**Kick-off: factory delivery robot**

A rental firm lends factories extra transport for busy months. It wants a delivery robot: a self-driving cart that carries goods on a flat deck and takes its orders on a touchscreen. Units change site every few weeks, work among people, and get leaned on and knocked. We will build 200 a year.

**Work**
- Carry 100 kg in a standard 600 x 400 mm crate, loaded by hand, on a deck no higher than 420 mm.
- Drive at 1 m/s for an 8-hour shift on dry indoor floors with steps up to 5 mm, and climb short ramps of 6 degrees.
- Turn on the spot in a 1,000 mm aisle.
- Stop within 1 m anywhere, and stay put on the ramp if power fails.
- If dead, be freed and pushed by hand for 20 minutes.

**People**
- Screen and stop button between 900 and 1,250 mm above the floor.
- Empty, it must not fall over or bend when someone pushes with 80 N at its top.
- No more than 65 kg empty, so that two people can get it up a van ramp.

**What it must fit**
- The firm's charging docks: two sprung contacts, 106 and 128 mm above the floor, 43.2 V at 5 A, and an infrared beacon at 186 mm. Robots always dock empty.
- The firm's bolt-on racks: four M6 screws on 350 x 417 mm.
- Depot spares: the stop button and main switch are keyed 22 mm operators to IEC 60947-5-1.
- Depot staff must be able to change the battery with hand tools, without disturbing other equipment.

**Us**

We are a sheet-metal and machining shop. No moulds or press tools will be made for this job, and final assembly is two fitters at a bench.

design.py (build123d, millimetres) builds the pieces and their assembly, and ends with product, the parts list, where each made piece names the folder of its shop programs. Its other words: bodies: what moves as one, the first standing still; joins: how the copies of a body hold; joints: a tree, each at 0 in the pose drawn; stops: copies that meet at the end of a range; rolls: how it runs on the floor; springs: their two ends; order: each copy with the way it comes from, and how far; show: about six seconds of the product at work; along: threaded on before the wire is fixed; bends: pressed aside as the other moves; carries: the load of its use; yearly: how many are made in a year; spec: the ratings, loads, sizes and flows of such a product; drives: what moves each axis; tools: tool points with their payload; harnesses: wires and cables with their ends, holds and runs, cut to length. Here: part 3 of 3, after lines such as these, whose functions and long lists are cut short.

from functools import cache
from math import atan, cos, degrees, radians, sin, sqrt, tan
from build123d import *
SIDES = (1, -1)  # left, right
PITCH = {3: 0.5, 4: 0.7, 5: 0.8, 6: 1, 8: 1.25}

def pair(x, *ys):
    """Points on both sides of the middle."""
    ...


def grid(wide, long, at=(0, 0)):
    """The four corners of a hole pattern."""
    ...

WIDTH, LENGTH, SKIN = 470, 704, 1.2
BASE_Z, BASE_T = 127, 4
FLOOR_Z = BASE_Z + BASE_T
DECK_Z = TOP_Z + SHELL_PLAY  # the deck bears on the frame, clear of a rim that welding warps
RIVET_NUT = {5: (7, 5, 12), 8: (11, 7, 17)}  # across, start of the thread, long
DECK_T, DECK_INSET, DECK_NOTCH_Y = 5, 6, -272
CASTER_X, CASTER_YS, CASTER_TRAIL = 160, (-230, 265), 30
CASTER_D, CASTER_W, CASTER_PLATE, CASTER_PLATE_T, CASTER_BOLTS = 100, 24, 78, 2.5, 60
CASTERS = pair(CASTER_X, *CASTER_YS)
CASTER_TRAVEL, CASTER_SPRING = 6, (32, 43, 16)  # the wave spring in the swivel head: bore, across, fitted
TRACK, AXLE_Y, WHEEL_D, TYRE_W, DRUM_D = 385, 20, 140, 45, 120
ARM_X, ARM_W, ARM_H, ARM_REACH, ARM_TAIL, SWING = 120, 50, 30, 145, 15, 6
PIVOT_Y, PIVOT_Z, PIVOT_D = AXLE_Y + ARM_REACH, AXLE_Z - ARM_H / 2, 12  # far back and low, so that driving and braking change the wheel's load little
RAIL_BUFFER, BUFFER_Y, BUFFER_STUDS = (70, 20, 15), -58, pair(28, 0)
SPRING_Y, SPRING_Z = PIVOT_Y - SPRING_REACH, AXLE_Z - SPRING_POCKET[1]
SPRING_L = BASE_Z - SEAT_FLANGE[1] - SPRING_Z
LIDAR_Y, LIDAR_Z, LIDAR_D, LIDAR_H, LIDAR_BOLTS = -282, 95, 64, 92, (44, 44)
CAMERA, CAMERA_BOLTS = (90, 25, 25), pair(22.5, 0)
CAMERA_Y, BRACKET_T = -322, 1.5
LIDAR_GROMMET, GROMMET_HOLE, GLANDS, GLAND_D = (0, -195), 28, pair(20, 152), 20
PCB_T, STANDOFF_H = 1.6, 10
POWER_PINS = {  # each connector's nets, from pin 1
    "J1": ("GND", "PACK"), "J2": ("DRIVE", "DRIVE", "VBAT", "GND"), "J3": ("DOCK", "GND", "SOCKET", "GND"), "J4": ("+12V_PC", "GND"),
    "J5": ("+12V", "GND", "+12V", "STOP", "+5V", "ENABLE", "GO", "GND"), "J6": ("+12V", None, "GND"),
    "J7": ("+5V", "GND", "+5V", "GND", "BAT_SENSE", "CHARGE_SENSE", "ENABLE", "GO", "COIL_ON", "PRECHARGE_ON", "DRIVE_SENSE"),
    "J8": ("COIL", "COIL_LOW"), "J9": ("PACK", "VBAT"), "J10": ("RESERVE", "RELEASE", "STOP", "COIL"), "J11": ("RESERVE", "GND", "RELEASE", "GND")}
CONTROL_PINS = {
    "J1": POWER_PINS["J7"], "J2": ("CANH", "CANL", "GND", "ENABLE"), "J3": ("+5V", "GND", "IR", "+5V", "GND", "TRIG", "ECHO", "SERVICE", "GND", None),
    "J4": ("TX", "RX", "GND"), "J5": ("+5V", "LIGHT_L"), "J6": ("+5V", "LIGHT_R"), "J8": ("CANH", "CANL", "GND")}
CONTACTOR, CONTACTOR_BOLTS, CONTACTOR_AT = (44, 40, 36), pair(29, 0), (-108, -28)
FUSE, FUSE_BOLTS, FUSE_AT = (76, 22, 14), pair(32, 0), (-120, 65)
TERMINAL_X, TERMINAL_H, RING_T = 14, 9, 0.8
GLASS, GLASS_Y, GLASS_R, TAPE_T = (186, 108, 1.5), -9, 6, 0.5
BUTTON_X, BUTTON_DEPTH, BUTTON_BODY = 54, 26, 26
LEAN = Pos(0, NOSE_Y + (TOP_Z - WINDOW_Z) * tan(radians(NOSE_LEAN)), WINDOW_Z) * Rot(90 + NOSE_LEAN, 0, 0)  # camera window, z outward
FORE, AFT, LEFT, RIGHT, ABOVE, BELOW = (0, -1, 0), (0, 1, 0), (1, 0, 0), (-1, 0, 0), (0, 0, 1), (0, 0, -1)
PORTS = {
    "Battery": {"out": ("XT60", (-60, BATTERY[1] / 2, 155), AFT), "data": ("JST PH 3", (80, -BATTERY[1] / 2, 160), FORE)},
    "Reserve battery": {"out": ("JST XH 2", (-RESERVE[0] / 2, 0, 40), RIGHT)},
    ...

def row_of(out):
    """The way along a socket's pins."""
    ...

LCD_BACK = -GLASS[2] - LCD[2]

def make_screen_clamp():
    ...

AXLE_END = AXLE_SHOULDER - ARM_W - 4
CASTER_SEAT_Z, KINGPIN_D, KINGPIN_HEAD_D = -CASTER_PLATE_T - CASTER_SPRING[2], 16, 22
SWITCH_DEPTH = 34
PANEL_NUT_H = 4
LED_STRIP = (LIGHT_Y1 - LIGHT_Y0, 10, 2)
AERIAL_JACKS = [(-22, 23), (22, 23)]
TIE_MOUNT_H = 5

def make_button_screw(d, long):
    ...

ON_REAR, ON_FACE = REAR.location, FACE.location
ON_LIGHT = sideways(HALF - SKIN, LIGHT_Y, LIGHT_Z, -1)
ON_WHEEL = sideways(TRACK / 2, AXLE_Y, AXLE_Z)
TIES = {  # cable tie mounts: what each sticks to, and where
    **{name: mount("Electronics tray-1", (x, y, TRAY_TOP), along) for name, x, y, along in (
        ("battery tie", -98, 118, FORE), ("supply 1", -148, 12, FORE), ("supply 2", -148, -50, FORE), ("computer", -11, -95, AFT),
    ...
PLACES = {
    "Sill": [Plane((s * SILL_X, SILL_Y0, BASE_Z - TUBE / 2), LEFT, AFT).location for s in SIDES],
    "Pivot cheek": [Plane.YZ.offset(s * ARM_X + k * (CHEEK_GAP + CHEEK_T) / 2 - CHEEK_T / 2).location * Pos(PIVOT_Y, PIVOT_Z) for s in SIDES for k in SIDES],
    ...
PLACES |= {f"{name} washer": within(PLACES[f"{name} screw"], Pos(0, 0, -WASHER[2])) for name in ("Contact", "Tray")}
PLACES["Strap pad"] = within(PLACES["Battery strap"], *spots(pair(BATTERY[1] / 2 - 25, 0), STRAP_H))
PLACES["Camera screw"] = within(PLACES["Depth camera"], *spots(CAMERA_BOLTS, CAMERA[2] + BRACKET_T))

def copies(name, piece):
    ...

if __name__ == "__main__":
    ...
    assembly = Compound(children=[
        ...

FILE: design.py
        ON_FACE * Pos(0, GLASS_Y, LCD_BACK - BRACKET_T) * make_screen_clamp(),  # Screen clamp-1
        *copies("Screen screw", make_button_screw(3, 6)),  # Screen screw
    ])


# The product

SIDE_NAMES = ("left", "right")
CASTER_NAMES = [f"{row} {side}" for side in SIDE_NAMES for row in ("front", "rear")]
WHITE, DARK, FRAME_PAINT = "#f2f3f5 paint", "#3d4350 paint", "#2c2d31 paint"
HUB_MOTOR = "5.5 inch brushless servo hub motor 36 V 150 W, 5 N m, with 1024-line encoder, Hall sensors, spring-applied two-face brake 10 N m and two sealed ball bearings"
CASTER = "spring-loaded swivel plate caster 100 mm, 80 kg, ball race, polyurethane wheel; 70 N preload, 30 N/mm, 6 mm travel"
CASTER_PARTS = ("plate", "spring", "race", "fork", "wheel")
MOTOR_FIXED, MOTOR_TURNING = ("Motor stator", "Motor encoder", "Motor brake"), ("Motor drum", "Motor rim", "Motor cover", "Hub cap", "Tyre")


def xyz(v):
    return [round(c, 3) + 0 for c in Vector(v)]


def point(place, at=(0, 0, 0)):
    return xyz((place * Pos(*at)).position)


def way(place, direction=ABOVE):
    return [round(c, 6) + 0 for c in (place * Pos(*direction)).position - place.position]


def named(name, *numbers):
    """The copies with these numbers, or all of them."""
    return [f"{name}-{k}" for k in numbers or range(1, len(PLACES[name]) + 1)]


def share(name, k, of=2):
    """The k-th share of a piece's copies: 0 for the left side, 1 for the right."""
    count = len(PLACES[name]) // of
    return named(name)[k * count:(k + 1) * count]


def place_of(copy):
    name, _, number = copy.rpartition("-")
    return PLACES[name][int(number) - 1]


def put(what, direction=None, travel=40):
    step = {"put": [what] if isinstance(what, str) else what}
    return {**step, "from": list(direction), "travel": travel} if direction else step


def fit(what, travel=20, direction=ABOVE):
    """Steps that bring each copy in along its own axis; like ways share a step."""
    ways = {}
    for copy in named(what) if isinstance(what, str) else what:
        ways.setdefault(tuple(way(place_of(copy), direction)), []).append(copy)
    return [put(names, along, travel) for along, names in ways.items()]


def group(name, *steps):
    return {"group": name, "steps": list(steps)}


def thread(d, z0, z1, male=True, pitch=None, at=((0, 0),)):
    return [{"male": male, "d": d, "pitch": pitch or PITCH[d], "from": [x, y, z0], "to": [x, y, z1]} for x, y in at]


def made(material, finish, *names, **more):
    return {name: {"folder": name.lower().replace(" ", "_"), "material": material, "finish": finish, **more} for name in names}


def standard(what, *names):
    return {name: {"bought": what} for name in names}


def unit(what, finish, grams, **more):
    return {"bought": what, "finish": finish, "grams": grams, **more}


def motor_parts(k, names, ring):
    return [f"{name}-{k + 1}" for name in names] + named(f"Bearing {ring} ring", 2 * k + 1, 2 * k + 2)


def joined(names, to, how):
    return [[copy, to, how] for name in names for copy in (named(name) if name in PLACES else [name])]


PIECES = {
    **made("mild steel S235", FRAME_PAINT, "Sill", "Rib", "Pivot cheek", "Post", "Post cap", "Tray tab", "Shell tab", "Battery stop",
           "Top rail", "Cross member"),
    **made("structural steel S355", FRAME_PAINT, "Base plate", "Mast bar"),
    **made("structural steel S355", WHITE, "Mast foot"),
    **made("mild steel S235", WHITE, "Mast collar", "Head seat", "Shell boss", "Bumper edge"),
    **made("steel DC01", WHITE, "Shell wrap", "Front panel", "Bumper", "Slot floor", "Slot wall", "Slot roof", "Top rim", "Switch cup",
           "Camera bracket", "Hatch", "Mast channel", "Neck", "Chin"),

    **made("steel DC01", "zinc steel", "Stop bracket", "Lidar hanger"),
    **made("aluminium 5052-H32", DARK, "Deck"),
    **made("aluminium 5052-H32", WHITE, "Mast cover"),
    **made("aluminium 5052-H32", "aluminium", "Wheel guard", "Light retainer", "Electronics tray", "Chin bracket", "Screen clamp", "Battery strap", "Load plate"),
    **made("aluminium 6061-T6", "aluminium", "Swing arm", "Axle cap", "Spring seat"),
    **made("spring steel", "blackened steel", "Wheel spring"),
    **made("phosphor bronze", "bronze", "Pivot bush"),
    **made("brass C360", "nickel", "Dock contact"),
    **made("alloy steel 42CrMo4", "blackened steel", "Pivot pin"),
    **made("rubber EPDM", "black rubber", "Battery pad"),
    **made("foam", "black foam", "Screen tape", "Strap pad"),
    **made("acrylic", "#c4f6ff plastic", "Diffuser"),
    **made("acrylic", "#0d0e12 plastic", "Body window", "Chin window", "Dock window"),
    **made("PA12", WHITE, "Head housing", "Head bezel", "Window bezel"),
    **made("PA12", "white plastic", "Dock block"),
    **made("FR4", "green plastic", "Power board", "Controller board"),
    **standard("ISO4762 M8x12", "Rail screw"),
    **standard("ISO4762 M6x45", "Clamp screw"),
    **standard("ISO4762 M4x12", "Boss screw"),
    **standard("ISO4762 M4x10", "Contact screw"),
    **standard("ISO4762 M3x8", "Lidar screw", "Bezel screw"),
    **standard("ISO7380 M6x20", "Seat screw"),
    **standard("ISO7380 M6x12", "Caster screw", "Stop screw"),
    **standard("ISO7380 M4x12", "Head screw"),
    **standard("ISO7380 M4x8", "Guard screw", "Hanger screw", "Shell screw", "Unit screw", "Cover screw", "Strap screw", "Tray screw"),
    **standard("ISO7380 M3x6", "Camera screw", "Hatch screw", "Dock screw", "Sensor screw", "Board screw", "Housing screw", "Screen screw"),
    **standard("ISO10642 M8x30", "Foot screw"),
    **standard("ISO10642 M5x16", "Deck screw"),
    **standard("ISO7040 M6", "Buffer nut"),
    **standard("ISO7089 M4", "Contact washer", "Tray washer"),
    **standard("ISO10511 M3", "Stud nut"),
    **standard("DIN6799 9", "Pivot clip"),
    **standard("CLINCH M6", "Base nut", "Rack nut"),
    **standard("CLINCH M4", "Tray nut", "Cover nut"),
    **standard("CLINCH M3", "Hatch nut"),
    **standard("STANDOFF M3x10", "Standoff"),
    **standard("INSERT M3x4", "Dock insert", "Housing insert", "Bezel insert"),
    "Weld stud": unit("weld stud ISO 13918 PT M3x10", "steel", 0.6, material="mild steel S235", threads=thread(3, 1, 10)),
    "Dock stud": unit("weld stud ISO 13918 PT M3x16", "steel", 0.9, material="mild steel S235", threads=thread(3, 1, 16)),
    **{name: unit(f"blind rivet nut M{d}, small countersunk head", "zinc steel", grams, material="mild steel S235",
                  threads=thread(d, -RIVET_NUT[d][1], -RIVET_NUT[d][2], False)) for name, d, grams in (("Rivet nut", 5, 2), ("Foot nut", 8, 6))},
    **{name: unit("body washer 4.3 x 16 x 1.2", "zinc steel", 1.8, material="mild steel S235") for name in ("Boss washer", "Head washer")},
    "Head sleeve": unit("steel spacer 4.3 x 7 x 5", "zinc steel", 0.9, material="mild steel S235"),
    "Terminal nut": unit("serrated flange nut DIN 6923 M5", "zinc steel", 2, threads=thread(5, 0, 5, False)),
    "Contact spacer": unit("brass spacer 4.2 x 6 x 3", "brass", 0.4, material="brass C360"),
    "Motor stator": unit(HUB_MOTOR, "steel", 1150),
    "Motor encoder": unit(HUB_MOTOR, "green plastic", 10),
    "Motor brake": unit(HUB_MOTOR, "steel", 440),
    "Bearing inner ring": unit(HUB_MOTOR, "steel", 25),
    "Bearing outer ring": unit(HUB_MOTOR, "steel", 45),
    "Motor drum": unit(HUB_MOTOR, "#26272b paint", 750),
    "Motor rim": unit(HUB_MOTOR, "aluminium", 16),
    "Motor cover": unit(HUB_MOTOR, "#26272b paint", 220),
    "Hub cap": unit(HUB_MOTOR, "aluminium", 20),
    "Tyre": unit(HUB_MOTOR, "black rubber", 210),
    "Caster plate": unit(CASTER, "black paint", 145),
    "Caster spring": unit(CASTER, "steel", 15),
    "Caster race": unit(CASTER, "steel", 90),
    "Caster fork": unit(CASTER, "black paint", 215),
    "Caster wheel": unit(CASTER, "#2a2a2e plastic", 220),
    "Buffer": unit("cellular polyurethane buffer 32 x 32, 20 N/mm, with M6x10 stud", "black foam", 20, material="foam", threads=thread(6, 0, -10)),
    "Rail buffer": unit("rubber rail buffer 70 x 20 x 15 with two M6x12 studs", "black rubber", 45, threads=thread(6, 0, -12, at=BUFFER_STUDS)),
    "Gland": unit("split cable gland M20x1.5 for 7 to 8 mm, for leads with their plugs on", "black plastic", 12, threads=thread(GLAND_D, 0, -8, pitch=1.5)),
    "Round grommet": unit("open grommet 28 x 22 for 4 mm plate", "black rubber", 4, material="rubber EPDM"),
    "Oval grommet": unit("oval grommet 60 x 24 for 8 mm plate", "black rubber", 5, material="rubber EPDM"),
    "Tie mount": unit("self-adhesive cable tie mount 19 x 19", "white plastic", 1, material="ABS"),
    "Lidar": unit("2D lidar 270 degrees 25 m 905 nm, Ethernet, 12 V 3 W", "#111215 plastic", 190, threads=thread(3, 0, 8, False, at=grid(*LIDAR_BOLTS))),
    "Depth camera": unit("depth camera 79 x 63 degrees, USB 5 V 2 W", "#202226 plastic", 90, threads=thread(3, CAMERA[2], CAMERA[2] - 6, False, at=CAMERA_BOLTS)),
    "Battery": unit("LiFePO4 battery pack 38.4 V 25 Ah with BMS protection, thermistor, coulomb counter and isolated CAN port", "#27476e paint", 9000),
    "Reserve battery": unit("NiMH battery pack 24 V 0.3 Ah with 1 A resettable fuse, in a flanged case", "black plastic", 160),
    "Computer": unit("fanless navigation computer 12 V 18 W", "#4a4d55 paint", 600),
    "Servo driver": unit("two-channel hub motor servo driver 24 to 48 V, 2 x 15 A, CAN, with enable input, two brake outputs and a 24 V brake release input that works unpowered", "black paint", 420),
    "Contactor": unit("DC contactor 50 A 60 V, coil 12 V 3 W", "black plastic", 140, threads=thread(5, CONTACTOR[2], CONTACTOR[2] + TERMINAL_H, at=pair(TERMINAL_X, 0))),
    "Fuse": unit("MIDI fuse 20 A 58 V in its holder", "black plastic", 40, threads=thread(5, FUSE[2], FUSE[2] + TERMINAL_H, at=pair(TERMINAL_X, 0))),
    "Fuse cover": unit("snap-on terminal cover for a MIDI holder", "black plastic", 5, material="PA6 V0"),
    "Main switch": unit("rotary main switch 48 V 32 A for a keyed 22 mm hole", "#8e1b1b plastic", 70, threads=thread(22, 0, -9, pitch=1)),
    "Stop button": unit("emergency stop button 22 mm, latching, two NC contacts 3 A, with plug socket", "#d01818 plastic", 28, threads=thread(22, 0, -12, pitch=1)),
    "Go button": unit("push button 19 mm, NO contact, green, with plug socket", "#2fa845 plastic", 18, threads=thread(19, 0, -12, pitch=1)),
    "Service button": unit("latching push button 19 mm, two NO contacts and one NC contact 3 A, blue", "#4a6fe0 plastic", 16, threads=thread(19, 0, -12, pitch=1)),
    "Switch nut": unit("hexagon panel nut M22x1, 27 across flats", "nickel", 8, threads=thread(22, 0, PANEL_NUT_H, False, 1)),
    "Stop nut": unit("knurled panel ring M22x1", "black plastic", 2, threads=thread(22, 0, PANEL_NUT_H, False, 1)),
    "Button nut": unit("knurled panel ring M19x1", "black plastic", 2, threads=thread(19, 0, PANEL_NUT_H, False, 1)),
    "Charging socket": unit("XT30 panel socket 15 A with leads", "black plastic", 6),
    "Dock receiver": unit("infrared docking receiver module 5 V 0.1 W", "green plastic", 9),
    "Ultrasonic sensor": unit("ultrasonic range sensor module 40 kHz 5 V 0.1 W", "aluminium", 10),
    "LED strip": unit("self-adhesive LED strip 5 V 2 W, ice blue", "white plastic", 8),
    "Touchscreen": unit("7 inch touchscreen 1024 x 600 with cover glass, 5 V 2.5 W", "#0b1020 plastic", 210),
    "Screen board": unit("interface computer board with Wi-Fi and 4G, 12 V 5 W", "green plastic", 50),
    "Speaker": unit("speaker 36 mm 8 ohm 2 W", "black plastic", 12),
    "Aerial": unit("self-adhesive aerial with U.FL lead", "black plastic", 1),
}

BODIES, JOINTS, STOPS, SPRINGS, DRIVES, CHASSIS_STEPS = {"chassis": ["Base plate-1"]}, [], [], [], [], []
for k, (s, side) in enumerate(zip(SIDES, SIDE_NAMES)):
    n, x = k + 1, s * ARM_X
    arm, wheel, cap, spring = f"{side} arm", f"{side} wheel", f"Axle cap-{n}", f"Wheel spring-{n}"
    fixed, turning = motor_parts(k, MOTOR_FIXED, "inner"), motor_parts(k, MOTOR_TURNING, "outer")
    upper_buffer, lower_buffer = f"Buffer-{n}", f"Rail buffer-{n}"
    BODIES |= {arm: [f"Swing arm-{n}", cap, spring, *share("Pivot bush", k), *share("Clamp screw", k), *fixed], wheel: turning}
    JOINTS += [
        {"name": f"{side} suspension", "type": "hinge", "on": "chassis", "moves": arm, "at": [x, PIVOT_Y, PIVOT_Z], "axis": RIGHT,
         "range": [-SWING, SWING], "holds_by": "load"},  # the floor holds the arm against its spring
        {"name": wheel, "type": "hinge", "on": arm, "moves": wheel, "at": point(ON_WHEEL[k]), "axis": LEFT},
    ]
    STOPS += [{"joint": f"{side} suspension", "at": at, "between": [cap, buffer]} for at, buffer in ((SWING, upper_buffer), (-SWING, lower_buffer))]
    SPRINGS.append({"copy": spring, "from": [arm, [x, SPRING_Y, SPRING_Z]], "to": ["chassis", [x, SPRING_Y, SPRING_Z + SPRING_L]]})
    # Direct drive: 820 degrees a second is 1 m/s. Laden on 6 degrees the slope pulls with 162 N and the brakes hold 286 N;
    # climbing it takes 6.5 N m a wheel, which the motors give for the length of a ramp.
    DRIVES.append({"joint": wheel, "by": [f"Motor stator-{n}", f"Motor drum-{n}"], "rated": 5, "peak": 9, "speed": 820, "brake": True})
    CHASSIS_STEPS += [
        group(arm, put(f"Swing arm-{n}"), *fit(share("Pivot bush", k)), put(fixed + turning, ABOVE, 90), put(cap, ABOVE),
              *fit(share("Clamp screw", k), 50), *fit([spring])),
        *fit([upper_buffer, f"Spring seat-{n}"]), *fit(share("Seat screw", k), 25),
        # the arm is pinned while it hangs with its spring slack, and is then pressed up by hand (50 N) for its stop
        put(f"@{arm}", BELOW, 150), *fit(share("Pivot pin", k), 75), *fit(share("Pivot clip", k), 20, RIGHT),
        group(f"{side} stop", put(f"Stop bracket-{n}"), *fit([lower_buffer]), *fit(share("Buffer nut", k))),
        put(f"@{side} stop", BELOW), *fit(share("Stop screw", k)),
    ]
for n, (name, (x, y)) in enumerate(zip(CASTER_NAMES, CASTERS), 1):
    race, fork, head = f"{name} race", f"{name} fork", [x, y, BASE_Z - 15]
    BODIES |= {race: [f"Caster race-{n}"], fork: [f"Caster fork-{n}"], f"{name} caster": [f"Caster wheel-{n}"]}
    JOINTS += [
        {"name": f"{name} spring", "type": "slide", "on": "chassis", "moves": race, "at": head, "axis": ABOVE, "range": [0, CASTER_TRAVEL], "holds_by": "load"},
        {"name": f"{name} swivel", "type": "hinge", "on": race, "moves": fork, "at": head, "axis": ABOVE},
        {"name": f"{name} caster", "type": "hinge", "on": fork, "moves": f"{name} caster", "at": [x, y + CASTER_TRAIL, CASTER_D / 2], "axis": LEFT},
    ]
    STOPS += [{"joint": f"{name} spring", "at": at, "between": [f"Caster race-{n}", f"Caster plate-{n}"]} for at in (0, CASTER_TRAVEL)]
    SPRINGS.append({"copy": f"Caster spring-{n}", "from": [race, [x, y, BASE_Z + CASTER_SEAT_Z]], "to": ["chassis", [x, y, BASE_Z - CASTER_PLATE_T]]})
    CHASSIS_STEPS.append(put([f"Caster {part}-{n}" for part in CASTER_PARTS], BELOW))


def ties(*pieces):
    return [copy for copy, (on, _) in zip(named("Tie mount"), TIES.values()) if on.startswith(pieces)]


JOINS = [
    # MIG fillet welds
    *joined(["Sill", "Rib", "Pivot cheek", "Post", "Shell tab", "Battery stop"], "Base plate-1", "weld"),
    *[[cap, post, "weld"] for cap, post in zip(named("Post cap"), named("Post"))],
    *[[tab, post, "weld"] for tab, post in zip(named("Tray tab"), named("Post", 1, 2, 4, 5))],
    *[join for rail in named("Top rail") for join in joined(["Cross member", "Mast bar-1"], rail, "weld")],
    *joined(["Mast channel-1", "Mast collar-1"], "Mast foot-1", "weld"),
    ["Mast collar-1", "Mast channel-1", "weld"],
    # TIG seams, ground flush; the studs are capacitor-discharge welded
    *joined(["Front panel-1", "Bumper-1", "Slot floor-1", "Slot roof-1", "Top rim-1", "Switch cup-1", "Weld stud", "Dock stud"], "Shell wrap-1", "weld"),
    *joined(["Bumper-1", "Slot wall-1", "Shell boss"], "Slot floor-1", "weld"),
    *joined(["Front panel-1", "Slot wall-1", "Camera bracket-1"], "Slot roof-1", "weld"),
    ["Front panel-1", "Top rim-1", "weld"],
    ["Bumper edge-1", "Bumper-1", "weld"],
    *joined(["Mast channel-1", "Chin-1", "Head seat-1"], "Neck-1", "weld"),
    *[join for k in (0, 1) for join in joined(share("Pivot bush", k), f"Swing arm-{k + 1}", "press")],
    *[join for k in (0, 1) for join in joined(share("Rivet nut", k), f"Top rail-{k + 1}", "crimp")],
    *joined(["Foot nut"], "Mast bar-1", "crimp"),
    ["Fuse cover-1", "Fuse-1", "snap"],
    # self-clinching nuts and standoffs
    *joined(["Base nut"], "Base plate-1", "press"),
    *joined(["Rack nut"], "Deck-1", "press"),
    *joined(["Hatch nut"], "Shell wrap-1", "press"),
    *joined(["Tray nut", "Standoff"], "Electronics tray-1", "press"),
    *joined(["Cover nut"], "Mast channel-1", "press"),
    # the knurled inserts are melted in, not pressed cold
    *joined(["Dock insert"], "Dock block-1", "press"),
    *joined(["Housing insert"], "Head housing-1", "press"),
    *joined(["Bezel insert"], "Head bezel-1", "press"),
    # windows and speaker are glued; pads, strips, aerials, tape, load plate and tie mounts are self-adhesive
    *joined(["Battery pad"], "Base plate-1", "glue"),
    *[join for k in (0, 1) for join in joined(share("Strap pad", k), f"Battery strap-{k + 1}", "glue")],
    *[[strip, retainer, "glue"] for strip, retainer in zip(named("LED strip"), named("Light retainer"))],
    *joined(["Front panel-1", "Body window-1"], "Window bezel-1", "glue"),
    ["Dock window-1", "Dock block-1", "glue"],
    ["Chin window-1", "Chin-1", "glue"],
    ["Load plate-1", "Mast cover-1", "glue"],
    *joined(["Speaker", "Aerial"], "Head housing-1", "glue"),
    *joined(["Head bezel-1", "Touchscreen"], "Screen tape-1", "glue"),
    *[[copy, on, "glue"] for copy, (on, _) in zip(named("Tie mount"), TIES.values())],
]

OUT_OF_FACE, INTO_FACE, UP_FACE = way(ON_FACE), way(ON_FACE, BELOW), way(ON_FACE, AFT)
ORDER = [
    # every screw that goes into steel or aluminium takes medium thread locker, but for those of deck, hatch and battery straps; no join names it
    # the welded frame
    put("Base plate-1"), *fit("Base nut"), put(named("Pivot cheek"), BELOW), put(named("Sill") + named("Rib"), BELOW), put(named("Shell tab"), AFT),
    *fit("Battery stop"), *fit("Post"), *fit("Post cap"), *fit("Tray tab", 20, RIGHT),
    # running gear
    *fit("Gland"), put("Round grommet-1", ABOVE),
    *CHASSIS_STEPS, *fit("Caster screw"), *fit("Wheel guard", 30), *fit("Guard screw"), *fit("Battery pad"),
    # lidar
    group("lidar", put("Lidar hanger-1"), put("Lidar-1", ABOVE), *fit("Lidar screw")), put("@lidar", BELOW, 90), *fit("Hanger screw"),
    # the shell is welded, coated and dressed, then lowered over the frame
    group("shell",
          put("Slot floor-1"), *fit("Shell boss"), put("Slot wall-1", ABOVE), put("Slot roof-1", ABOVE), put("Camera bracket-1", ABOVE),
          put("Shell wrap-1", AFT, 230), put("Switch cup-1", FORE), *fit("Weld stud"), *fit("Dock stud"),
          put("Bumper-1", FORE, 60), put("Bumper edge-1", BELOW), put("Front panel-1", FORE, 60), put("Top rim-1", ABOVE), *fit("Hatch nut"),
          {"put": ["Window bezel-1"], "path": [xyz(Vector(way(LEAN, BELOW)) * 8), [0, 0, 60]]}, put("Body window-1", way(LEAN)),
          put("Depth camera-1", ABOVE), *fit(share("Camera screw", 0)), *fit("Diffuser"),
          *[step for k, side in enumerate(SIDE_NAMES) for step in (
              group(f"{side} light", put(share("Light retainer", k)), *fit(share("LED strip", k))), put(f"@{side} light", way(ON_LIGHT[k])))],
          group("dock", put("Dock block-1"), *fit("Dock insert"), put(named("Dock contact"), AFT), *fit(share("Contact spacer", 0)),
                *fit(share("Contact washer", 0)), *fit(share("Contact screw", 0)),
                put("Dock window-1", AFT), *fit("Dock receiver"), *fit("Ultrasonic sensor"), *fit("Sensor screw")),
          put("@dock", FORE), *fit("Dock screw"), *fit("Charging socket"), *fit("Stud nut"),
          *fit("Main switch", 30), *fit("Switch nut", 30), *fit("Service button", 30), *fit(named("Button nut", 1), 30), *fit(ties("Shell", "Slot")),
          # the charge loom's rings are screwed on while the shell stands empty on the bench
          *[step for name in ("spacer", "washer", "screw") for step in fit(share(f"Contact {name}", 1))]),
    put("@shell", ABOVE, 300), *fit("Boss washer"), *fit("Boss screw"), *fit("Shell screw"),
    # electronics
    group("tray", put("Electronics tray-1"), *fit("Tray nut"), put(named("Standoff"), BELOW), put(["Power board-1", "Controller board-1"], ABOVE),
          *fit("Board screw"), *fit(["Computer-1", "Servo driver-1", "Contactor-1", "Fuse-1", "Reserve battery-1"]), *fit("Unit screw"), *fit(ties("Electronics"))),
    put("@tray", ABOVE, 130), *fit("Tray washer"), *fit("Tray screw"), *fit("Terminal nut"), put("Fuse cover-1", ABOVE),
    # top frame and mast
    group("top frame", put("Top rail-2"), put([*named("Cross member"), "Mast bar-1"], LEFT), put("Top rail-1", LEFT),
          *fit("Rivet nut"), *fit("Foot nut"), *fit(ties("Top rail", "Cross", "Mast bar"))),
    put("@top frame", ABOVE), *fit("Rail screw", 40),
    group("mast", put("Mast channel-1"), *fit("Cover nut"), put("Mast foot-1", BELOW), put("Mast collar-1", AFT, 50), put("Neck-1", ABOVE),
          put("Chin-1", FORE), put("Head seat-1", OUT_OF_FACE), put("Chin window-1", UP_FACE, 110), put("Oval grommet-1", BELOW), *fit(ties("Mast channel"), 50)),
    put("@mast", ABOVE), *fit("Foot screw"),
    # head
    group("head", put("Head housing-1"), *fit("Housing insert"), *fit("Speaker", 45), *fit("Aerial", 45), *fit(ties("Head"), 45),
          *fit(["Stop button-1", "Go button-1"], 30), *fit(["Stop nut-1", "Button nut-2"], 26)),
    put("@head", OUT_OF_FACE, 60), *fit("Head sleeve", 45), *fit("Head washer", 45), *fit("Head screw", 45),
    group("chin camera", put("Depth camera-2"), put("Chin bracket-1", UP_FACE), *fit(share("Camera screw", 1))),
    {"put": ["@chin camera"], "path": [way(ON_FACE, move) for move in ((0, 2, 4.5), (0, 24, 3.5), (0, 0, 50))]},
    *fit("Screen board", 45), *fit("Housing screw", 45),
    group("screen", put("Head bezel-1"), *fit("Bezel insert"), put("Screen tape-1", OUT_OF_FACE), *fit("Touchscreen", 30),
          put("Screen clamp-1", INTO_FACE), *fit("Screen screw")),
    put("@screen", OUT_OF_FACE), *fit("Bezel screw", 45),
    # the battery goes into the wired robot from above, as it does when it is changed, and is plugged in last
    group("battery", put("Battery-1"), *fit(ties("Battery"))), put("@battery", ABOVE, 240),
    *[step for k, side in enumerate(SIDE_NAMES) for step in (
        group(f"{side} strap", put(share("Battery strap", k)), put(share("Strap pad", k), BELOW)), put(f"@{side} strap", ABOVE, 240))],
    *fit("Strap screw"),
    # covers
    put("Mast cover-1", AFT), *fit("Cover screw"), put("Load plate-1", AFT), put("Hatch-1", AFT), *fit("Hatch screw"),
    group("deck", put("Deck-1"), *fit("Rack nut")), {"put": ["@deck"], "path": [[0, 0, 20], [0, 100, 0]]}, *fit("Deck screw"),
]

# Electrics
# PACK     38.4 V from the battery through the 20 A fuse, in AWG12 throughout; 10 A on full load, 20 A peak
# VBAT     PACK through the main switch; a slow 3 A fuse, which bears their capacitors' inrush, feeds the three converters
# DRIVE    VBAT through the contactor -> servo driver (2 x 15 A) -> hub motors, 4 A rated and 9 A peak each
#          A relay precharges it through 33 ohms (1.3 A). The controller measures it, closes the contactor when it is within 3 V of VBAT,
#          and won't start again if it stays up after a stop (a welded contact).
# +12V_PC  power board U1, 3 A fuse: computer, 1.5 A, which feeds both depth cameras by USB
# +12V     power board U2, 2 A fuse: screen board 0.7 A, lidar 0.25 A, contactor coil 0.25 A
# +5V      power board U3, 2 A fuse: lights 0.8 A, controller board, dock receiver, ultrasonic sensor, the driver's enable input
# Charge   dock contacts or socket, 43.2 V 5 A, through diodes and an 8 A fuse to PACK: switched off, the robot charges and stays dead
# The battery's BMS reports charge, current and temperature to the controller board by CAN.
# Each motor's lead brings its phases, Hall sensors, encoder and brake to the servo driver, which the controller board commands by CAN.
# The driver's two brake outputs (24 V, 0.25 A each) hold the brakes off; without DRIVE or enable their springs apply them.
# RESERVE  24 V from the reserve battery, which VBAT keeps full with 10 mA through a resistor and a diode
# The service button frees the wheels for pushing by hand, with the stop pressed, the main switch off, or battery, fuse or controller dead:
#          its first contact puts RESERVE on the driver's release input, which diodes lead straight to both brakes (0.5 A, for half an hour);
#          its break contact, in series with the stop button, keeps the contactor open meanwhile; its third tells the controller.
# Lidar and screen board reach the computer by Ethernet, the controller by a serial line.
# The stop button's first contact breaks the coils of contactor and precharge relay, its second the driver's enable; both run in the mast loom with the go button.

def board(name, ref, **more):
    return {"board": f"{name} board-1", "ref": ref, **more}


def end(copy, by, at, out, place=None, **more):
    """A wire's end, given in the coordinates of its piece."""
    place = place or place_of(copy)
    ways = {word: way(place, Vector(more.pop(word)).normalized()) for word in ("row", "exit") if word in more}
    return {"on": copy, "by": by, "at": point(place, at), "out": way(place, Vector(out).normalized()), **ways, **more}


def plug(copy, port, **more):
    by, at, out = PORTS[copy.rpartition("-")[0]][port]
    return end(copy, by, at, out, row=row_of(out), **more)


def stud(copy, side, high, out):
    return end(copy, "ring M5", (side * TERMINAL_X, 0, high), out, row=ABOVE)


def tied(d, *names, **more):
    """Ties round a bundle of diameter d on these mounts."""
    return {name: {"tie": f"Tie mount-{list(TIES).index(name) + 1}", "at": point(TIES[name][1], (0, 0, TIE_MOUNT_H + d / 2)),
                   "along": way(TIES[name][1], LEFT), **more} for name in names}


def in_head(*points):
    return [point(ON_FACE, p) for p in points]


def wires(a, b, nets, size, amps=0.05, first=1):
    """Pin for pin, from pin `first` of end a."""
    signal = ("white", "yellow", "green", "blue", "orange", "violet", "grey", "brown", "pink", "white", "yellow")
    colours = ["black" if net == "GND" else "red" if net[0] == "+" else signal[k] for k, net in enumerate(nets)]
    return [[net, f"{a}.{first + k}", f"{b}.{k + 1}", f"{size} {colours[k]}", amps] for k, net in enumerate(nets)]


def harness(name, after, ends, runs, holds=None, **conductors):
    return {"name": name, "after": after, "ends": ends, "holds": holds or {}, "runs": runs, **conductors}


def covered(cover, *via):
    return {"via": list(via), "cover": cover}


PLUS, MINUS = "AWG12 silicone red", "AWG12 silicone black"
TRAY_IN, FRAME_SHUT, HEAD_OPEN, BATTERY_IN = "Tray screw-4", "Rail screw-6", "Housing screw-6", "Strap screw-4"
ON_LIDAR = Pos(0, LIDAR_Y, LIDAR_Z)
HARNESSES = [
    harness("Battery loom", TRAY_IN,
            {"battery": plug("Battery-1", "out", after=BATTERY_IN), "board": board("Power", "J1"),
             "fuse": stud("Fuse-1", 1, FUSE[2], AFT), "fused": stud("Fuse-1", -1, FUSE[2], FORE)},
            [covered("braid", "battery", 140, [-62, 325, 312], [-68, 295, 332], "battery top", 150, [-78, 172, 331], [-94, 148, 295], "battery tie"), ["battery tie", 45, "fuse"],
             ["battery tie", 160, [-84, 75, 284], [-96, 42, 280], [-136, 35, 279], "supply 1"], ["fused", 48, "supply 1"],
             ["supply 1", 63, "supply 2", 105, [-146, -74, 305], [-138, -90, 328], "board"]],
            tied(10, "battery tie", "supply 1", "supply 2") | tied(10, "battery top", after=BATTERY_IN),
            wires=[["BAT+", "battery.2", "fuse.1", PLUS, 10], ["GND", "battery.1", "board.1", MINUS, 10], ["PACK", "fused.1", "board.2", PLUS, 10]]),
    harness("Battery data", BATTERY_IN, {"battery": plug("Battery-1", "data"), "board": board("Controller", "J8")},
            [covered("twisted", "battery", 60, "gauge", 95, [84, 85, 298], [91, 64, 306], "board")], tied(3, "gauge"),
            wires=wires("board", "battery", CONTROL_PINS["J8"], "AWG26")),
    harness("Switch lead", TRAY_IN,
            {"board": board("Power", "J9"), "switch": end("Main switch-1", "ferrule", (0, 0, SWITCH_DEPTH), ABOVE, row=LEFT, pitch=18)},
            [["switch", 95, "switch 1", 131, "switch 2", 131, "switch 3", 115, [-166, -82, 308], [-156, -100, 332], "board"]], tied(9, "switch 1", "switch 2", "switch 3"),
            wires=[[net, f"board.{k}", f"switch.{k}", PLUS, 10] for k, net in enumerate(POWER_PINS["J9"], 1)]),
    harness("Drive supply", TRAY_IN,
            {"board": board("Power", "J2"), "in": stud("Contactor-1", -1, CONTACTOR[2], FORE),
             "out": stud("Contactor-1", 1, CONTACTOR[2], FORE), "driver": plug("Servo driver-1", "supply")},
            [["board", 90, [-113, -86, 330], [-121, -58, 311], "in"], ["board", 90, [-102, -86, 330], [-95, -58, 311], "out"],
             ["board", 150, [-88, -90, 332], [-52, -55, 288], "driver"]],
            wires=[["DRIVE", "board.1", "out.1", PLUS, 8], ["DRIVE", "board.2", "driver.2", PLUS, 8],
                   ["VBAT", "board.3", "in.1", PLUS, 8], ["GND", "board.4", "driver.1", MINUS, 8]]),
    harness("Coil lead", TRAY_IN, {"board": board("Power", "J8"), "coil": plug("Contactor-1", "coil")},
            [covered("twisted", "board", 100, [-56, -88, 300], [-98, -70, 287], "coil")], wires=wires("board", "coil", POWER_PINS["J8"], "AWG24", 0.25)),
    harness("Computer and reserve loom", TRAY_IN,
            {"board": board("Power", "J4"), "pc": plug("Computer-1", "supply"),
             "feed": board("Power", "J11"), "reserve": plug("Reserve battery-1", "out"), "driver": plug("Servo driver-1", "release")},
            [covered("twisted", "board", 90, [-22, -142, 308], [-13, -120, 283], "computer", 100, [-3, -60, 281], [22, -48, 286], "pc"),
             covered("twisted", "feed", 110, [-20, -166, 302], [-6, -135, 281], "computer"),
             covered("twisted", "computer", 110, [-5, -68, 296], [25, -55, 310], "reserve"), covered("twisted", "computer", 100, [-12, -55, 294], "driver")], tied(6, "computer"),
            wires=wires("board", "pc", POWER_PINS["J4"], "AWG20", 1.5) + wires("feed", "reserve", POWER_PINS["J11"][:2], "AWG24", 0.5)
            + wires("feed", "driver", POWER_PINS["J11"][2:], "AWG24", 0.5, 3)),
    harness("Board link", TRAY_IN, {"power": board("Power", "J7"), "control": board("Controller", "J1")},
            [covered("braid", "power", 155, [-30, -105, 312], [-26, -55, 290], [-5, -32, 279], "link", 140, [85, -27, 288], [105, -16, 312], "control")], tied(6, "link"),
            wires=wires("power", "control", POWER_PINS["J7"], "AWG26", 0.5)),
    harness("Drive bus", TRAY_IN, {"board": board("Controller", "J2"), "driver": plug("Servo driver-1", "bus")},
            [covered("twisted", "board", 90, [84, 6, 304], [70, -14, 294], [55, -20, 286], "driver")], wires=wires("board", "driver", CONTROL_PINS["J2"], "AWG26")),
    harness("Serial lead", TRAY_IN, {"board": board("Controller", "J4", keyed="either way round"), "pc": plug("Computer-1", "serial", keyed="either way round")},
            [covered("twisted", "board", 85, [135, -18, 303], [127, -50, 290], "pc")], wires=wires("board", "pc", ("TX>RX", "RX>TX", "GND"), "AWG26")),
    harness("Lidar supply", TRAY_IN, {"lidar": end("Lidar-1", "lead", (-8, LIDAR_D / 2, 8), AFT, ON_LIDAR), "board": board("Power", "J6")},
            [["lidar", 125, [-7, -212, 104], [-5, -195, 129], "lidar 1", 195, [-16, -216, 245], [-30, -222, 295], [-41, -204, 314], "board"]], tied(4, "lidar 1"),
            cables=[{"kind": "2x0.25 cable", "d": 4, "from": "board", "to": "lidar", "cores": [["+12V", "1", "1", "red", 0.25], ["GND", "3", "2", "black", 0.25]]}]),
    harness("Lidar data", TRAY_IN, {"lidar": end("Lidar-1", "lead", (8, LIDAR_D / 2, 8), AFT, ON_LIDAR), "pc": plug("Computer-1", "lidar", keyed="labelled")},
            [["lidar", 125, [7, -212, 104], [5, -195, 129], "lidar 2", 205, [20, -220, 225], [55, -250, 265], [86, -228, 287], "pc"]], tied(5, "lidar 2"),
            cables=[{"kind": "Cat6", "d": 4.5, "from": "lidar", "to": "pc"}]),
    harness("Body camera lead", TRAY_IN, {"eye": plug("Depth camera-1", "usb"), "pc": plug("Computer-1", "body camera", keyed="labelled")},
            [["eye", 170, [12, -300, 274], [42, -282, 255], [58, -272, 210], "camera", 170, [132, -266, 225], [128, -240, 282], "pc"]], tied(4, "camera"),
            cables=[{"kind": "USB cable", "d": 4, "from": "eye", "to": "pc", "amps": 0.4}]),
    harness("Rear sensor loom", TRAY_IN,
            {"board": board("Controller", "J3"), "ir": plug("Dock receiver-1", "io"), "sonar": plug("Ultrasonic sensor-1", "io"),
             "button": end("Service button-1", "lead", (-4, 0, -BUTTON_BODY), BELOW)},
            [covered("braid", "board", 90, [120, 92, 306], [143, 114, 284], "sensors 1", 88, "sensors 2", 200, [142, 295, 268], [105, 330, 256], [76, 341, 240], "sensors 3"),
             covered("sleeve", "sensors 3", 115, [55, 328, 185], [15, 312, 183], "ir"), covered("sleeve", "sensors 3", 190, [58, 318, 160], [35, 306, 105], [10, 312, 81], "sonar"),
             covered("sleeve", "sensors 3", 216, [40, 315, 170], [-30, 303, 150], [-70, 306, 123], "button")], tied(5, "sensors 1", "sensors 2", "sensors 3"),
            wires=wires("board", "ir", CONTROL_PINS["J3"][:3], "AWG26") + wires("board", "sonar", CONTROL_PINS["J3"][3:7], "AWG26", first=4)
            + wires("board", "button", CONTROL_PINS["J3"][7:9], "AWG26", first=8)),
    harness("Charge and release loom", "Contact screw-4",
            {"board": board("Power", "J3", after=FRAME_SHUT), "socket": end("Charging socket-1", "lead", (0, 0, 14), ABOVE, row=AFT, pitch=5),
             "release": board("Power", "J10", after=FRAME_SHUT), "button": end("Service button-1", "lead", (3, 0, -BUTTON_BODY), BELOW, row=AFT),
             **{pole: end(f"Contact screw-{n}", "ring M4", (0, 0, 0), (-1, rise, 0), row=ABOVE) for pole, n, rise in (("plus", 3, 2), ("minus", 4, 1))}},
            [covered("braid", "board", 200, [-76, -104, 340], [-120, -94, 356], [-168, -65, 353], "charge 4", 136, "charge 3", 145, [-156, 170, 312], "charge 2",
                     195, [-143, 292, 262], [-110, 328, 255], [-78, 340, 242], "charge 1"),
             covered("sleeve", "release", 235, [-62, -120, 335], [-120, -106, 357], [-173, -70, 354], "charge 4"),
             ["charge 1", 95, [-55, 339, 170], "plus"], ["charge 1", 115, [-62, 339, 150], "minus"],
             covered("sleeve", "charge 1", 215, [-45, 330, 165], [25, 324, 145], [62, 316, 126], "socket"),
             covered("sleeve", "charge 1", 125, [-82, 322, 170], [-83, 304, 135], "button")],
            tied(8, "charge 1") | tied(8, "charge 2", "charge 3", "charge 4", after=FRAME_SHUT),
            wires=[[net, f"board.{k}", to, f"AWG18 silicone {colour}", 5] for k, (net, to, colour) in enumerate(
                zip(POWER_PINS["J3"], ("plus.1", "minus.1", "socket.1", "socket.2"), ("red", "black") * 2), 1)]
            + wires("release", "button", POWER_PINS["J10"], "AWG24", 0.5)),
    harness("Mast loom", HEAD_OPEN,
            {"board": board("Power", "J5"), "pc lan": plug("Computer-1", "screen", keyed="labelled"), "pc usb": plug("Computer-1", "head camera", keyed="labelled"),
             "lan": plug("Screen board-1", "lan"), "supply": plug("Screen board-1", "supply"), "eye": plug("Depth camera-2", "usb"),
             **{name: plug(f"{name.title()} button-1", "contacts") for name in ("stop", "go")}},
            [covered("braid", "board", 150, [-62, -192, 322], [-10, -212, 322], "mast 0"), ["pc lan", 74, "mast 0"], ["pc usb", 85, "mast 0"],
             covered("braid", "mast 0", 160, [8, -300, 328], [0, -317, 368], "mast 1", 141, "mast 2", 141, "mast 3", 141, "mast 4"),
             ["mast 4", 115, [0, -313, 905], [0, -307, 938], "eye"], ["mast 4", 170, [-35, -325, 912], *in_head((-52, -75, -46)), "lan"],
             covered("sleeve", "mast 4", 180, [35, -325, 912], *in_head((52, -75, -44), (52, -55, -35)), "head"),
             ["head", 115, *in_head((40, -16, -37), (15, -33, -33), (-24, -40, -31)), "supply"], ["head", 80, *in_head((53, -5, -33), (54, 20, -27)), "go"],
             ["head", 155, *in_head((44, -12, -25), (10, 6, -21), (-45, 20, -22)), "stop"]],
            tied(10, "mast 0", "mast 1", "mast 2", "mast 3", "mast 4") | tied(5, "head"),
            wires=wires("board", "supply", POWER_PINS["J5"][:2], "AWG24", 0.7) + wires("board", "stop", POWER_PINS["J5"][2:6], "AWG24", 0.25, 3)
            + wires("board", "go", POWER_PINS["J5"][6:], "AWG24", first=7),
            cables=[{"kind": "Cat6", "d": 4.5, "from": "pc lan", "to": "lan"}, {"kind": "USB cable", "d": 4, "from": "pc usb", "to": "eye", "amps": 0.4}]),
    harness("Screen lead", HEAD_OPEN, {"board": plug("Screen board-1", "screen"), "screen": plug("Touchscreen-1", "video")},
            [["board", 105, *in_head((54, -6, -27), (68, -25, -20), (52, -44, -15)), "screen"]], cables=[{"kind": "USB cable", "d": 3.2, "from": "board", "to": "screen", "amps": 0.5}]),
    harness("Speaker lead", HEAD_OPEN, {"board": plug("Screen board-1", "speaker"), "speaker": end("Speaker-1", "lead", (-9, 0, 5), (-1, 0, 0.2))},
            [["board", 33, "speaker"]], wires=wires("board", "speaker", ("SPK+", "SPK-"), "AWG28", 0.4)),
]
for n, (jack, long, via) in enumerate(zip(AERIAL_JACKS, (80, 55), ((-76, 44, -20), (18, 50, -39))), 1):
    HARNESSES.append(harness(
        f"Aerial lead {n}", HEAD_OPEN, {"aerial": end(f"Aerial-{n}", "lead", (20, 0, 0.7), LEFT), "board": end("Screen board-1", "U.FL", (*jack, PCB_T + 1.2), ABOVE, exit=AFT)},
        [["board", long, *in_head(via), "aerial"]], cables=[{"kind": "coax", "d": 1.13, "from": "board", "to": "aerial"}]))

FEEDBACK, BRAKE = ("ENC_5V", "ENC_GND", "ENC_A", "ENC_B", "HALL_U", "HALL_V", "HALL_W", "NTC"), ("BRAKE+", "BRAKE-")
THIN_CORES = [(net, 0.25 if net in BRAKE else 0.05) for net in FEEDBACK + BRAKE]
LIGHT_RUNS = (["light", 75, "left light 1", 125, [208, 274, 272], [168, 250, 280], "left light 2", 103, "left light 3", 78, [160, 95, 296], [153, 80, 304], "board"],
              ["light", 75, "right light 1", 165, [-208, 288, 300], [-176, 310, 334], "right light 2", 136, "right light 3", 136, "right light 4",
               150, [170, 295, 340], "right light 5", 165, [160, 130, 340], [141, 92, 315], "board"])
for n, (s, side, run) in enumerate(zip(SIDES, SIDE_NAMES, LIGHT_RUNS), 1):
    x, y = GLANDS[n - 1]
    HARNESSES += [
        harness(f"{side.title()} motor lead", TRAY_IN,
                {"motor": end(f"Motor stator-{n}", "lead", (0, 0, AXLE_END), BELOW, ON_WHEEL[n - 1]), "strip": {"by": "strip", "at": [x, y, 235], "along": ABOVE},
                 **{port: plug("Servo driver-1", f"{side} {port}", keyed="labelled") for port in ("phases", "encoder")}},
                [["motor", 230, [s * 48, 36, 66], [s * 24, 90, 62], [x, y - 14, 82], "gland", 99, "strip"],
                 covered("sleeve", "strip", 95, [s * 16, 144, 280], "phases"), covered("sleeve", "strip", 100, [s * 32, 144, 280], "encoder")],
                {"gland": {"by": f"Gland-{n}", "at": [x, y, FLOOR_Z + 6], "along": ABOVE}},
                cables=[{"kind": "3x1.0 + 10x0.14 screened cable", "d": 7.5, "from": "motor", "to": "strip",
                         "cores": [[net, str(k), str(k), f"{colour} 1.0 mm2", 4] for k, (net, colour) in enumerate(zip("UVW", ("white", "yellow", "green")), 1)]
                         + [[net, str(k), str(k), "grey 0.14 mm2", amps] for k, (net, amps) in enumerate(THIN_CORES, 4)]}],
                wires=wires("strip", "phases", "UVW", "1.0 mm2", 4) + wires("strip", "encoder", FEEDBACK + BRAKE, "0.14 mm2", 0.25, 4)),
        harness(f"{side.title()} light lead", FRAME_SHUT,
                {"light": end(f"LED strip-{n}", "lead", (LED_STRIP[0] / 2 - 3, s * LED_STRIP[1] / 2, 1.2), (0, s, 0)),
                 "board": board("Controller", f"J{4 + n}", keyed="labelled")},
                [covered("twisted", *run)], tied(3, *[stop for stop in run if isinstance(stop, str) and stop in TIES]),
                wires=wires("board", "light", CONTROL_PINS[f"J{4 + n}"], "AWG24", 0.4)),
    ]

SWIVELS = [f"{name} swivel" for name in CASTER_NAMES]
product = {
    "name": "Factory delivery robot, 100 kg",
    "yearly": 200,
    "pieces": PIECES,
    "bodies": BODIES,
    "joins": JOINS,
    "joints": JOINTS,
    "stops": STOPS,
    "springs": SPRINGS,
    "bends": [[buffer, cap] for buffer, cap in zip(named("Buffer"), named("Axle cap"))],
    "drives": DRIVES,
    "rolls": {"along": FORE, "wheels": [[f"{side} wheel", f"Tyre-{n}"] for n, side in enumerate(SIDE_NAMES, 1)]
              + [[f"{name} caster", f"Caster wheel-{n}"] for n, name in enumerate(CASTER_NAMES, 1)]},
    "tools": [{"on": "Deck-1", "at": [0, AXLE_Y, DECK_Z + DECK_T], "payload_kg": 100}],
    "carries": [{"on": ["Deck-1"], "newtons": 1000}],
    "harnesses": HARNESSES,
    "order": ORDER,
    "show": [
        {"move": {"roll": 650}, "seconds": 2.4},
        {"light": True, "seconds": 0.6},
        {"move": {swivel: 180 for swivel in SWIVELS}, "seconds": 0.8},
        {"move": {"roll": 0}, "seconds": 1.6},
        {"move": {swivel: 0 for swivel in SWIVELS}, "seconds": 0.7},
    ],
    "spec": {"size": [WIDTH, None, 1135], "grams": 55000, "volts": 38.4, "watts": 120, "run_hours": 8},
}
